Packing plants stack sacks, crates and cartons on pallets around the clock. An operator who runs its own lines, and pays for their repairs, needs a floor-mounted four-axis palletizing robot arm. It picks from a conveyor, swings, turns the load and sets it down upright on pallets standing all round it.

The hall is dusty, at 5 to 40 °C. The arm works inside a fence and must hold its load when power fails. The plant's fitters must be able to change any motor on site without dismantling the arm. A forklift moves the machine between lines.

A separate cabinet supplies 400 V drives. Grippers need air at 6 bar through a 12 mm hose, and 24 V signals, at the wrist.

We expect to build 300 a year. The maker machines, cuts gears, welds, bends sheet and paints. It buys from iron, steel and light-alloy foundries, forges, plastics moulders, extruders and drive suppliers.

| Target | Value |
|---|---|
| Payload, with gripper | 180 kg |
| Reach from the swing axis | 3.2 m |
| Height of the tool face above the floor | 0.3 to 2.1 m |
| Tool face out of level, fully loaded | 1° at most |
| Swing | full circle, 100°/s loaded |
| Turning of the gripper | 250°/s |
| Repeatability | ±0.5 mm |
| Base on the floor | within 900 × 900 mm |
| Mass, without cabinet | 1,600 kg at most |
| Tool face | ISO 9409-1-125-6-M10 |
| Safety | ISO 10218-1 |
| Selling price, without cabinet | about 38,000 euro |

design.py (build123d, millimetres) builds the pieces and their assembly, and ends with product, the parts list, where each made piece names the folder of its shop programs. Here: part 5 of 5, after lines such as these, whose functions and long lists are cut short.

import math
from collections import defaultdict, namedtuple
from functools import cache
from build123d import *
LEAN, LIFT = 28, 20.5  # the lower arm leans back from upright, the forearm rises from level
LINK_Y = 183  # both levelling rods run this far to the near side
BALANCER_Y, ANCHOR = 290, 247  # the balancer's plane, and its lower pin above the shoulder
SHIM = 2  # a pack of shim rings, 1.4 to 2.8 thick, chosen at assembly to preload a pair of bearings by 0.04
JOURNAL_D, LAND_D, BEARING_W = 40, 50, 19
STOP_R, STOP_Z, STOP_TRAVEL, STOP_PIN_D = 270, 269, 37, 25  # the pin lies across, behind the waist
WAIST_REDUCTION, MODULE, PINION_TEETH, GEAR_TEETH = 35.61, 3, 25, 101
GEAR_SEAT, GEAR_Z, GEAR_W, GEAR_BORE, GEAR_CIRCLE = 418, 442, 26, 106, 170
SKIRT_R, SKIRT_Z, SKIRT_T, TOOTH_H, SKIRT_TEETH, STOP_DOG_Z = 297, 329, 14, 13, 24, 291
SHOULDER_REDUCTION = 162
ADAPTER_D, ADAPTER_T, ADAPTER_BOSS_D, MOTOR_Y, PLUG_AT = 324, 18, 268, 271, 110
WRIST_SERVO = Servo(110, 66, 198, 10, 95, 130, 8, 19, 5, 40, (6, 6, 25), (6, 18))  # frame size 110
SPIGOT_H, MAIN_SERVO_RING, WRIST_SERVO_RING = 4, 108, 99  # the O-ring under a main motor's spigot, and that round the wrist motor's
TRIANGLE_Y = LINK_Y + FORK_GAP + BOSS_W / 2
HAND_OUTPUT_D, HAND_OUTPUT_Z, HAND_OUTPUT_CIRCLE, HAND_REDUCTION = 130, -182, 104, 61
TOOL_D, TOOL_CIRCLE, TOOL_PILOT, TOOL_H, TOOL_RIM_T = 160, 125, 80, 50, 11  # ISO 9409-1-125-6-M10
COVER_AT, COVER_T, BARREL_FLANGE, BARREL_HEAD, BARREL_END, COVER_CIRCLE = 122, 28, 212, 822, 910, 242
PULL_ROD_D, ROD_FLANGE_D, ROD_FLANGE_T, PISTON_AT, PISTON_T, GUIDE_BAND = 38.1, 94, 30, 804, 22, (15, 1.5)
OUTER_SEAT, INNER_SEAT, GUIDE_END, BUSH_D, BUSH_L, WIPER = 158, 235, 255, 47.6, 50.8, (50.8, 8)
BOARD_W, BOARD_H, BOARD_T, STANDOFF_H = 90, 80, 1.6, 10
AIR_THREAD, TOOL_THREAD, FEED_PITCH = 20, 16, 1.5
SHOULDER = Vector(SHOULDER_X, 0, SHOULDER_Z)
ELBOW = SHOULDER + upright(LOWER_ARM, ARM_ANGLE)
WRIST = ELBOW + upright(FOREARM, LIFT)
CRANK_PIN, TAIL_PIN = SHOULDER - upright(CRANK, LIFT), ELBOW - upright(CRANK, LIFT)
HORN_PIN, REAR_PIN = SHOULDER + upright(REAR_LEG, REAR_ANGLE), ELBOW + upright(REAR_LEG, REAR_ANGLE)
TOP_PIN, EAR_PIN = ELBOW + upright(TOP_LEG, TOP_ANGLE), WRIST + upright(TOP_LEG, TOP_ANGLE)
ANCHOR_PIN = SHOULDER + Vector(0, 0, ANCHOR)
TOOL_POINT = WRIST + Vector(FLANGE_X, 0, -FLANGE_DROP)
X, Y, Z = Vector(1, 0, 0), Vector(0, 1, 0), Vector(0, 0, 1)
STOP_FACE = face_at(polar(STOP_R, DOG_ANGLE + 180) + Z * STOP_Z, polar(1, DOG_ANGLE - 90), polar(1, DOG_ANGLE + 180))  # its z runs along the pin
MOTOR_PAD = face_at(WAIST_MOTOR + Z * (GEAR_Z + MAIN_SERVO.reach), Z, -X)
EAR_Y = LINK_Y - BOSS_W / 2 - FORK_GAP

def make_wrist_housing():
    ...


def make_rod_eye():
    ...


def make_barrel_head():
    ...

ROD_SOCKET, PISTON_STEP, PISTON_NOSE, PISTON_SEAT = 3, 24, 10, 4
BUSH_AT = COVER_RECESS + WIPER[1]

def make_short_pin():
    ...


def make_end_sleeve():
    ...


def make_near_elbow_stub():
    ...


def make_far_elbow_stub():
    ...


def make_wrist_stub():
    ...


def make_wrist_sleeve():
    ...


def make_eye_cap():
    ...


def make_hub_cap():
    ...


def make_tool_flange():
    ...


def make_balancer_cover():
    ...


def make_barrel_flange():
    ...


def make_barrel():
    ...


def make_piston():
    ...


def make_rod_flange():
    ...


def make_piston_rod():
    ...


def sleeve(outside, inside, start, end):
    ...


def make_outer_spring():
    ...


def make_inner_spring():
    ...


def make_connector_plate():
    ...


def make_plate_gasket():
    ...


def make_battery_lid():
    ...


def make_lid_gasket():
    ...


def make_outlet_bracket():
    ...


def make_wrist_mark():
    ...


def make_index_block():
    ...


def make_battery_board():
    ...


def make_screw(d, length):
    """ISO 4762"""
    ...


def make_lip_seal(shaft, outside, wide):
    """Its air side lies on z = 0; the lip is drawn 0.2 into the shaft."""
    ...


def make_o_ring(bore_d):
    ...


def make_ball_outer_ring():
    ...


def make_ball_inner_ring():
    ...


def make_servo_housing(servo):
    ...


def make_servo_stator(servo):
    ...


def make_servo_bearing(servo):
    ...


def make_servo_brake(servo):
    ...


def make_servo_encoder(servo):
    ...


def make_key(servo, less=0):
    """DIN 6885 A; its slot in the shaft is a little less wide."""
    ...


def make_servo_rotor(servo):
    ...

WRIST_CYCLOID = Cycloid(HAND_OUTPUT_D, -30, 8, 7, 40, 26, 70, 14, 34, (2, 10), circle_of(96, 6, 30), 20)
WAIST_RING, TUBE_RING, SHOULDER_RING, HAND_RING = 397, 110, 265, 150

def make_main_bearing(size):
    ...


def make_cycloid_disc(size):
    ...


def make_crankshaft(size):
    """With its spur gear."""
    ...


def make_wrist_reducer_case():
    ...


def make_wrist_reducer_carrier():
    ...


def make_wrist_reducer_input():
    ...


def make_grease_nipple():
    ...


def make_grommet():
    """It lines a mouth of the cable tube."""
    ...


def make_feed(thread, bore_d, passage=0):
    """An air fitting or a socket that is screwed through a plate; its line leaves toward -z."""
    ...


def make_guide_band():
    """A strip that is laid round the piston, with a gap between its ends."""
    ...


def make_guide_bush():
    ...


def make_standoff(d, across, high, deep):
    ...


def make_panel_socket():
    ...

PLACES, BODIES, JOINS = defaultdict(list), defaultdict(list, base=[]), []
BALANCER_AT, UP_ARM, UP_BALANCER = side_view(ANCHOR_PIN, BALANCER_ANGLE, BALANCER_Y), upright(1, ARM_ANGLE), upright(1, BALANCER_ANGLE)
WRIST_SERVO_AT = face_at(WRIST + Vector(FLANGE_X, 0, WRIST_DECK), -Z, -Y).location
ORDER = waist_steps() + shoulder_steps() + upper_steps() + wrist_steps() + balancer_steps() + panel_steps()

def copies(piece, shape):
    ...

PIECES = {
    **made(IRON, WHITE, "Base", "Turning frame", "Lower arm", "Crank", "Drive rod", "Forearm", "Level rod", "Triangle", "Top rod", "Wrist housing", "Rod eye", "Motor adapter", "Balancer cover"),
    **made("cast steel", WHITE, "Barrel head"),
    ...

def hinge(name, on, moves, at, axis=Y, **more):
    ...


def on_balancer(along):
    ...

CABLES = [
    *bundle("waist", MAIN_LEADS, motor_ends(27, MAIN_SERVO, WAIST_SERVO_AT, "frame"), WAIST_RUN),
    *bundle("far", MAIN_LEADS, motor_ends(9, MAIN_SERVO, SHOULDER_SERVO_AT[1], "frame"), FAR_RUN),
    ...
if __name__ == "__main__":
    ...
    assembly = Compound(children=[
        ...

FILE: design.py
        *copies("Wrist cone shim", sleeve(LAND_D - 0.1, JOURNAL_D, 0, SHIM)),  # Wrist cone shim
        *copies("Near elbow stub", make_near_elbow_stub()),  # Near elbow stub
        *copies("Far elbow stub", make_far_elbow_stub()),  # Far elbow stub
        *copies("Short pin", make_short_pin()),  # Short pin
        *copies("End sleeve", make_end_sleeve()),  # End sleeve
        *copies("Hub cap", make_hub_cap()),  # Hub cap
        *copies("Grease nipple", make_grease_nipple()),  # Grease nipple
        *copies("Wrist housing", make_wrist_housing()),  # Wrist housing
        *copies("Wrist reducer case", make_wrist_reducer_case()),  # Wrist reducer case
        *copies("Wrist reducer carrier", make_wrist_reducer_carrier()),  # Wrist reducer carrier
        *copies("Wrist reducer input", make_wrist_reducer_input()),  # Wrist reducer input
        *copies("Wrist reducer bearing", make_main_bearing(WRIST_CYCLOID)),  # Wrist reducer bearing
        *copies("Wrist reducer disc", make_cycloid_disc(WRIST_CYCLOID)),  # Wrist reducer disc
        *copies("Wrist reducer crankshaft", make_crankshaft(WRIST_CYCLOID)),  # Wrist reducer crankshaft
        *copies("Wrist O-ring", make_o_ring(HAND_RING)),  # Wrist O-ring
        *copies("Tool flange", make_tool_flange()),  # Tool flange
        *copies("Index block", make_index_block()),  # Index block
        *copies("Wrist servo O-ring", make_o_ring(WRIST_SERVO_RING)),  # Wrist servo O-ring
        *copies("Wrist servo housing", make_servo_housing(WRIST_SERVO)),  # Wrist servo housing
        *copies("Wrist servo stator", make_servo_stator(WRIST_SERVO)),  # Wrist servo stator
        *copies("Wrist servo brake", make_servo_brake(WRIST_SERVO)),  # Wrist servo brake
        *copies("Wrist servo encoder", make_servo_encoder(WRIST_SERVO)),  # Wrist servo encoder
        *copies("Wrist servo bearing", make_servo_bearing(WRIST_SERVO)),  # Wrist servo bearing
        *copies("Wrist servo rotor", make_servo_rotor(WRIST_SERVO)),  # Wrist servo rotor
        *copies("Wrist key", make_key(WRIST_SERVO)),  # Wrist key
        *copies("Wrist stub", make_wrist_stub()),  # Wrist stub
        *copies("Wrist sleeve", make_wrist_sleeve()),  # Wrist sleeve
        *copies("Wrist mark", make_wrist_mark()),  # Wrist mark
        *copies("Outlet bracket", make_outlet_bracket()),  # Outlet bracket
        *copies("Air fitting", make_feed(AIR_THREAD, 12, 9)),  # Air fitting
        *copies("Tool socket", make_feed(TOOL_THREAD, 10)),  # Tool socket
        *copies("Grommet", make_grommet()),  # Grommet
        *copies("Balancer cover", make_balancer_cover()),  # Balancer cover
        *copies("Barrel", make_barrel()),  # Barrel
        *copies("Rod eye", make_rod_eye()),  # Rod eye
        *copies("Guide bush", make_guide_bush()),  # Guide bush
        *copies("Piston rod", make_piston_rod()),  # Piston rod
        *copies("Rod flange", make_rod_flange()),  # Rod flange
        *copies("Inner spring", make_inner_spring()),  # Inner spring
        *copies("Barrel head", make_barrel_head()),  # Barrel head
        *copies("Barrel flange", make_barrel_flange()),  # Barrel flange
        *copies("Eye cap", make_eye_cap()),  # Eye cap
        *copies("Guide band", make_guide_band()),  # Guide band
        *copies("Rod wiper", make_lip_seal(PULL_ROD_D, *WIPER)),  # Rod wiper
        *copies("Outer spring", make_outer_spring()),  # Outer spring
        *copies("Piston", make_piston()),  # Piston
        *copies("Ball outer ring", make_ball_outer_ring()),  # Ball outer ring
        *copies("Ball inner ring", make_ball_inner_ring()),  # Ball inner ring
        *copies("Connector plate", make_connector_plate()),  # Connector plate
        *copies("Power socket", make_panel_socket()),  # Power socket
        *copies("Signal socket", make_panel_socket()),  # Signal socket
        *copies("Battery lid", make_battery_lid()),  # Battery lid
        *copies("Standoff", make_standoff(3, 5.5, STANDOFF_H, 7)),  # Standoff
        *copies("Battery board", make_battery_board()),  # Battery board
        *copies("Plate gasket", make_plate_gasket()),  # Plate gasket
        *copies("Lid gasket", make_lid_gasket()),  # Lid gasket
        *copies("Screw M3x6", make_screw(3, 6)),  # Screw M3x6
        *copies("Screw M4x10", make_screw(4, 10)),  # Screw M4x10
        *copies("Screw M4x40", make_screw(4, 40)),  # Screw M4x40
        *copies("Screw M6x12", make_screw(6, 12)),  # Screw M6x12
        *copies("Screw M6x16", make_screw(6, 16)),  # Screw M6x16
        *copies("Screw M6x20", make_screw(6, 20)),  # Screw M6x20
        *copies("Screw M8x12", make_screw(8, 12)),  # Screw M8x12
        *copies("Screw M8x20", make_screw(8, 20)),  # Screw M8x20
        *copies("Screw M8x25", make_screw(8, 25)),  # Screw M8x25
        *copies("Screw M8x35", make_screw(8, 35)),  # Screw M8x35
        *copies("Screw M8x50", make_screw(8, 50)),  # Screw M8x50
        *copies("Screw M8x55", make_screw(8, 55)),  # Screw M8x55
        *copies("Screw M10x30", make_screw(10, 30)),  # Screw M10x30
        *copies("Screw M10x35", make_screw(10, 35)),  # Screw M10x35
        *copies("Screw M10x40", make_screw(10, 40)),  # Screw M10x40
        *copies("Screw M12x16", make_screw(12, 16)),  # Screw M12x16
        *copies("Screw M12x30", make_screw(12, 30)),  # Screw M12x30
        *copies("Screw M12x35", make_screw(12, 35)),  # Screw M12x35
        *copies("Screw M12x55", make_screw(12, 55)),  # Screw M12x55
        *copies("Screw M12x65", make_screw(12, 65)),  # Screw M12x65
        *copies("Screw M16x35", make_screw(16, 35)),  # Screw M16x35
        *copies("Screw M16x55", make_screw(16, 55)),  # Screw M16x55
        *copies("Screw M16x110", make_screw(16, 110)),  # Screw M16x110
        *copies("Screw M16x280", make_screw(16, 280)),  # Screw M16x280
    ])

    product = {
        "name": "Four-axis palletizing robot, 180 kg",
        "yearly": 300,
        "pieces": PIECES,
        "bodies": dict(BODIES),
        "joins": JOINS,

        "joints": [
            hinge("waist", "base", "frame", Z * SKIRT_Z, Z, range=[-180, 180]),
            {"name": "waist stop", "type": "slide", "on": "base", "moves": "stop slider", "at": list(STOP_FACE.origin), "axis": list(STOP_FACE.z_dir), "range": [-STOP_TRAVEL, STOP_TRAVEL]},
            # Shoulder and crank limit each other: in work the controller keeps the angle at the elbow between 35 and 162 degrees.
            # So the forearm rises 22 degrees only with the lower arm between 33 back and 50 forward, and hangs 120 down only with it
            # 65 forward or more; the tool is then below the base, which takes a pedestal.
            hinge("shoulder", "frame", "lower arm", SHOULDER, range=[LEAN - 42, LEAN + 85], after={"crank": LIFT + 13}),
            hinge("crank", "frame", "crank", SHOULDER, range=[LIFT - 22, LIFT + 120], after={"shoulder": LEAN + 65}),
            hinge("flange", "wrist", "flange", TOOL_POINT, Z, range=[-300, 300]),
            hinge("elbow", "lower arm", "forearm", ELBOW),
            hinge("wrist pivot", "forearm", "wrist", WRIST),
            hinge("crank pin", "crank", "drive rod", CRANK_PIN),
            hinge("horn pin", "frame", "level rod", HORN_PIN - Y * LINK_Y),
            hinge("triangle hub", "lower arm", "triangle", ELBOW - Y * TRIANGLE_Y),
            hinge("top pin", "triangle", "top rod", TOP_PIN - Y * LINK_Y),
            hinge("balancer eye", "lower arm", "barrel", ELBOW + Y * BALANCER_Y),
            {"name": "balancer stroke", "type": "slide", "on": "barrel", "moves": "piston rod", "at": on_balancer(COVER_AT + BUSH_AT + BUSH_L / 2), "axis": list(-UP_BALANCER), "range": [-38, 220]},
            hinge("centre gear", "frame", "centre gear", Z * GEAR_Z, Z),
            hinge("waist rotor", "frame", "waist rotor", MOTOR_PAD.origin, Z),
            hinge("shoulder rotor", "frame", "shoulder rotor", SHOULDER + Y * MOTOR_Y),
            hinge("crank rotor", "frame", "crank rotor", SHOULDER - Y * MOTOR_Y),
            hinge("flange rotor", "wrist", "flange rotor", WRIST_SERVO_AT.position, Z),
        ],
        "stops": [{"joint": "waist stop", "at": way * STOP_TRAVEL, "between": [f"Crush tube-{k}", "Base-1"]} for k, way in ((1, 1), (2, -1))],
        "followers": [{"joint": "waist stop", "between": ["Stop slider-1", "Turning frame-1"], "pushed": True}],
        "loops": [
            {"between": ["drive rod", "forearm"], "at": list(TAIL_PIN), "axis": list(Y)},
            {"between": ["level rod", "triangle"], "at": list(REAR_PIN - Y * LINK_Y), "axis": list(Y)},
            {"between": ["top rod", "wrist"], "at": list(EAR_PIN - Y * EAR_Y), "axis": list(Y)},
            {"between": ["piston rod", "frame"], "at": list(ANCHOR_PIN + Y * BALANCER_Y), "axis": list(Y)},
        ],
        "couples": [
            {"follows": "centre gear", "drive": "waist", "ratio": -WAIST_REDUCTION, "between": ["Waist reducer input-1", "Waist reducer carrier-1"], "unit": True},
            {"follows": "waist rotor", "drive": "centre gear", "ratio": -GEAR_TEETH / PINION_TEETH, "between": ["Waist pinion-1", "Centre gear-1"]},
            {"follows": "shoulder rotor", "drive": "shoulder", "ratio": SHOULDER_REDUCTION, "between": ["Shoulder reducer input-1", "Shoulder reducer carrier-1"], "unit": True},
            {"follows": "crank rotor", "drive": "crank", "ratio": SHOULDER_REDUCTION, "between": ["Shoulder reducer input-2", "Shoulder reducer carrier-2"], "unit": True},
            {"follows": "flange rotor", "drive": "flange", "ratio": HAND_REDUCTION, "between": ["Wrist reducer input-1", "Wrist reducer carrier-1"], "unit": True},
        ],
        "springs": [
            {"copy": "Outer spring-1", "from": ["barrel", on_balancer(OUTER_SEAT)], "to": ["piston rod", on_balancer(PISTON_AT)]},
            {"copy": "Inner spring-1", "from": ["barrel", on_balancer(INNER_SEAT)], "to": ["piston rod", on_balancer(PISTON_AT - PISTON_STEP)]},
        ],
        # rated and peak: the motor's torque x the ratio x 0.85, or the reducer's rating if that is less; speed: 3000 rpm over the ratio.
        # With 180 kg the crank holds 3600 N m at most. The shoulder holds 3500: its weights ask up to 7300, and the balancer gives up to 4290.
        # The controller keeps the energy of the waist's swing under 3 kJ, which its stop can take: 120 degrees a second up to 1.9 m of reach, 74 at full reach.
        # Beyond 2 m it also holds the lift to 0.3 g. Weight, lift, swing and start then tilt the waist reducer with 19.4 kN m at most, of its 20.6.
        "drives": [
            {"joint": "waist", "by": ["Main servo stator-3", "Main servo rotor-3"], "rated": 3136, "peak": 7840, "speed": 120, "brake": True},
            {"joint": "shoulder", "by": ["Main servo stator-1", "Main servo rotor-1"], "rated": 3724, "peak": 9080, "speed": 105, "brake": True},
            {"joint": "crank", "by": ["Main servo stator-2", "Main servo rotor-2"], "rated": 3724, "peak": 9080, "speed": 105, "brake": True},
            {"joint": "flange", "by": ["Wrist servo stator-1", "Wrist servo rotor-1"], "rated": 290, "peak": 870, "speed": 290, "brake": True},
        ],
        "tools": [{"on": "Tool flange-1", "at": list(TOOL_POINT), "payload_kg": 180}],
        # Supply: the cabinet (3 x 400 V, 12 kVA) stands apart; its two cables plug into the sockets at the back of the base.
        #   Motors   560 V link, a servo driver each. Waist, shoulder and crank: 16 A, limited to 30 A (66 N m); flange: 4.5 A, 13 A peak.
        #            Power socket to the M23 plugs: three cables of 14 mm (4 x 4 + 2 x 1 mm2), one of 10 mm (4 x 1.5 + 2 x 0.5 mm2).
        #            Each motor has a module of the socket: its phases on the 40 A poles, its brake on two of the 10 A poles.
        #   Brakes   24 V, 4 A from the cabinet, a brake output on each driver: 3 x 1.1 A and 0.5 A, on the pair in each motor cable.
        #   Encoders 5 V, 0.2 A each from their drivers, RS-485, with the winding's thermistor on a further pair.
        #            Signal socket to the M17 plugs: three shielded cables of 8 mm, one of 7 mm.
        #   Backup   3.6 V, 0.3 mA from the lithium cell on the battery board, by the 5 mm lead to the signal socket, and on to each encoder.
        #   Earth    from the power socket's earth contact: a core in each motor cable, and the 4 mm lead to the lug inside the base.
        #            The screw outside takes the site's bonding conductor. Fuses and overload protection are in the cabinet.
        #   Gripper  air at 6 bar by a 12 mm hose, and 24 V, 1.5 A with ten signals from the cabinet's I/O by a 7 mm cable: from the fitting and the
        #            M12 socket in the connector plate to those on the wrist's outlet bracket.
        #   Stop     the buttons on pendant and cabinet open two channels: the drivers lose torque and the brakes close. The arm has no fan.
        #            The links have no guards: the robot works inside a fence, whose gate opens the same two channels.
        # The cables are rated for twisting by 180 degrees a metre. Every way along the arm passes the motors' plugs, so a bundle is changed whole.
        "cables": CABLES,
        "order": ORDER,
        "show": [
            {"move": {"waist": -45, "shoulder": 62, "crank": 68}, "seconds": 1.4},
            {"move": {"shoulder": 30, "crank": 25}, "seconds": 0.9},
            {"move": {"waist": 60, "flange": 90}, "seconds": 1.2},
            {"move": {"shoulder": 85, "crank": 85, "flange": 180}, "seconds": 1.2},
            {"move": {"waist": 0, "shoulder": 0, "crank": 0, "flange": 0}, "seconds": 1.6},
        ],
        "stands": False,
        "mounted": ["Base-1"],
        "spec": {
            "grams": 1250000,
            "mates": [["Tool flange-1", f"PCD {TOOL_CIRCLE}"]],
            "loads": [{"on": "Tool flange-1", "newtons": 1770, "way": [0, 0, -1], "at": list(TOOL_POINT)}],
        },
    }
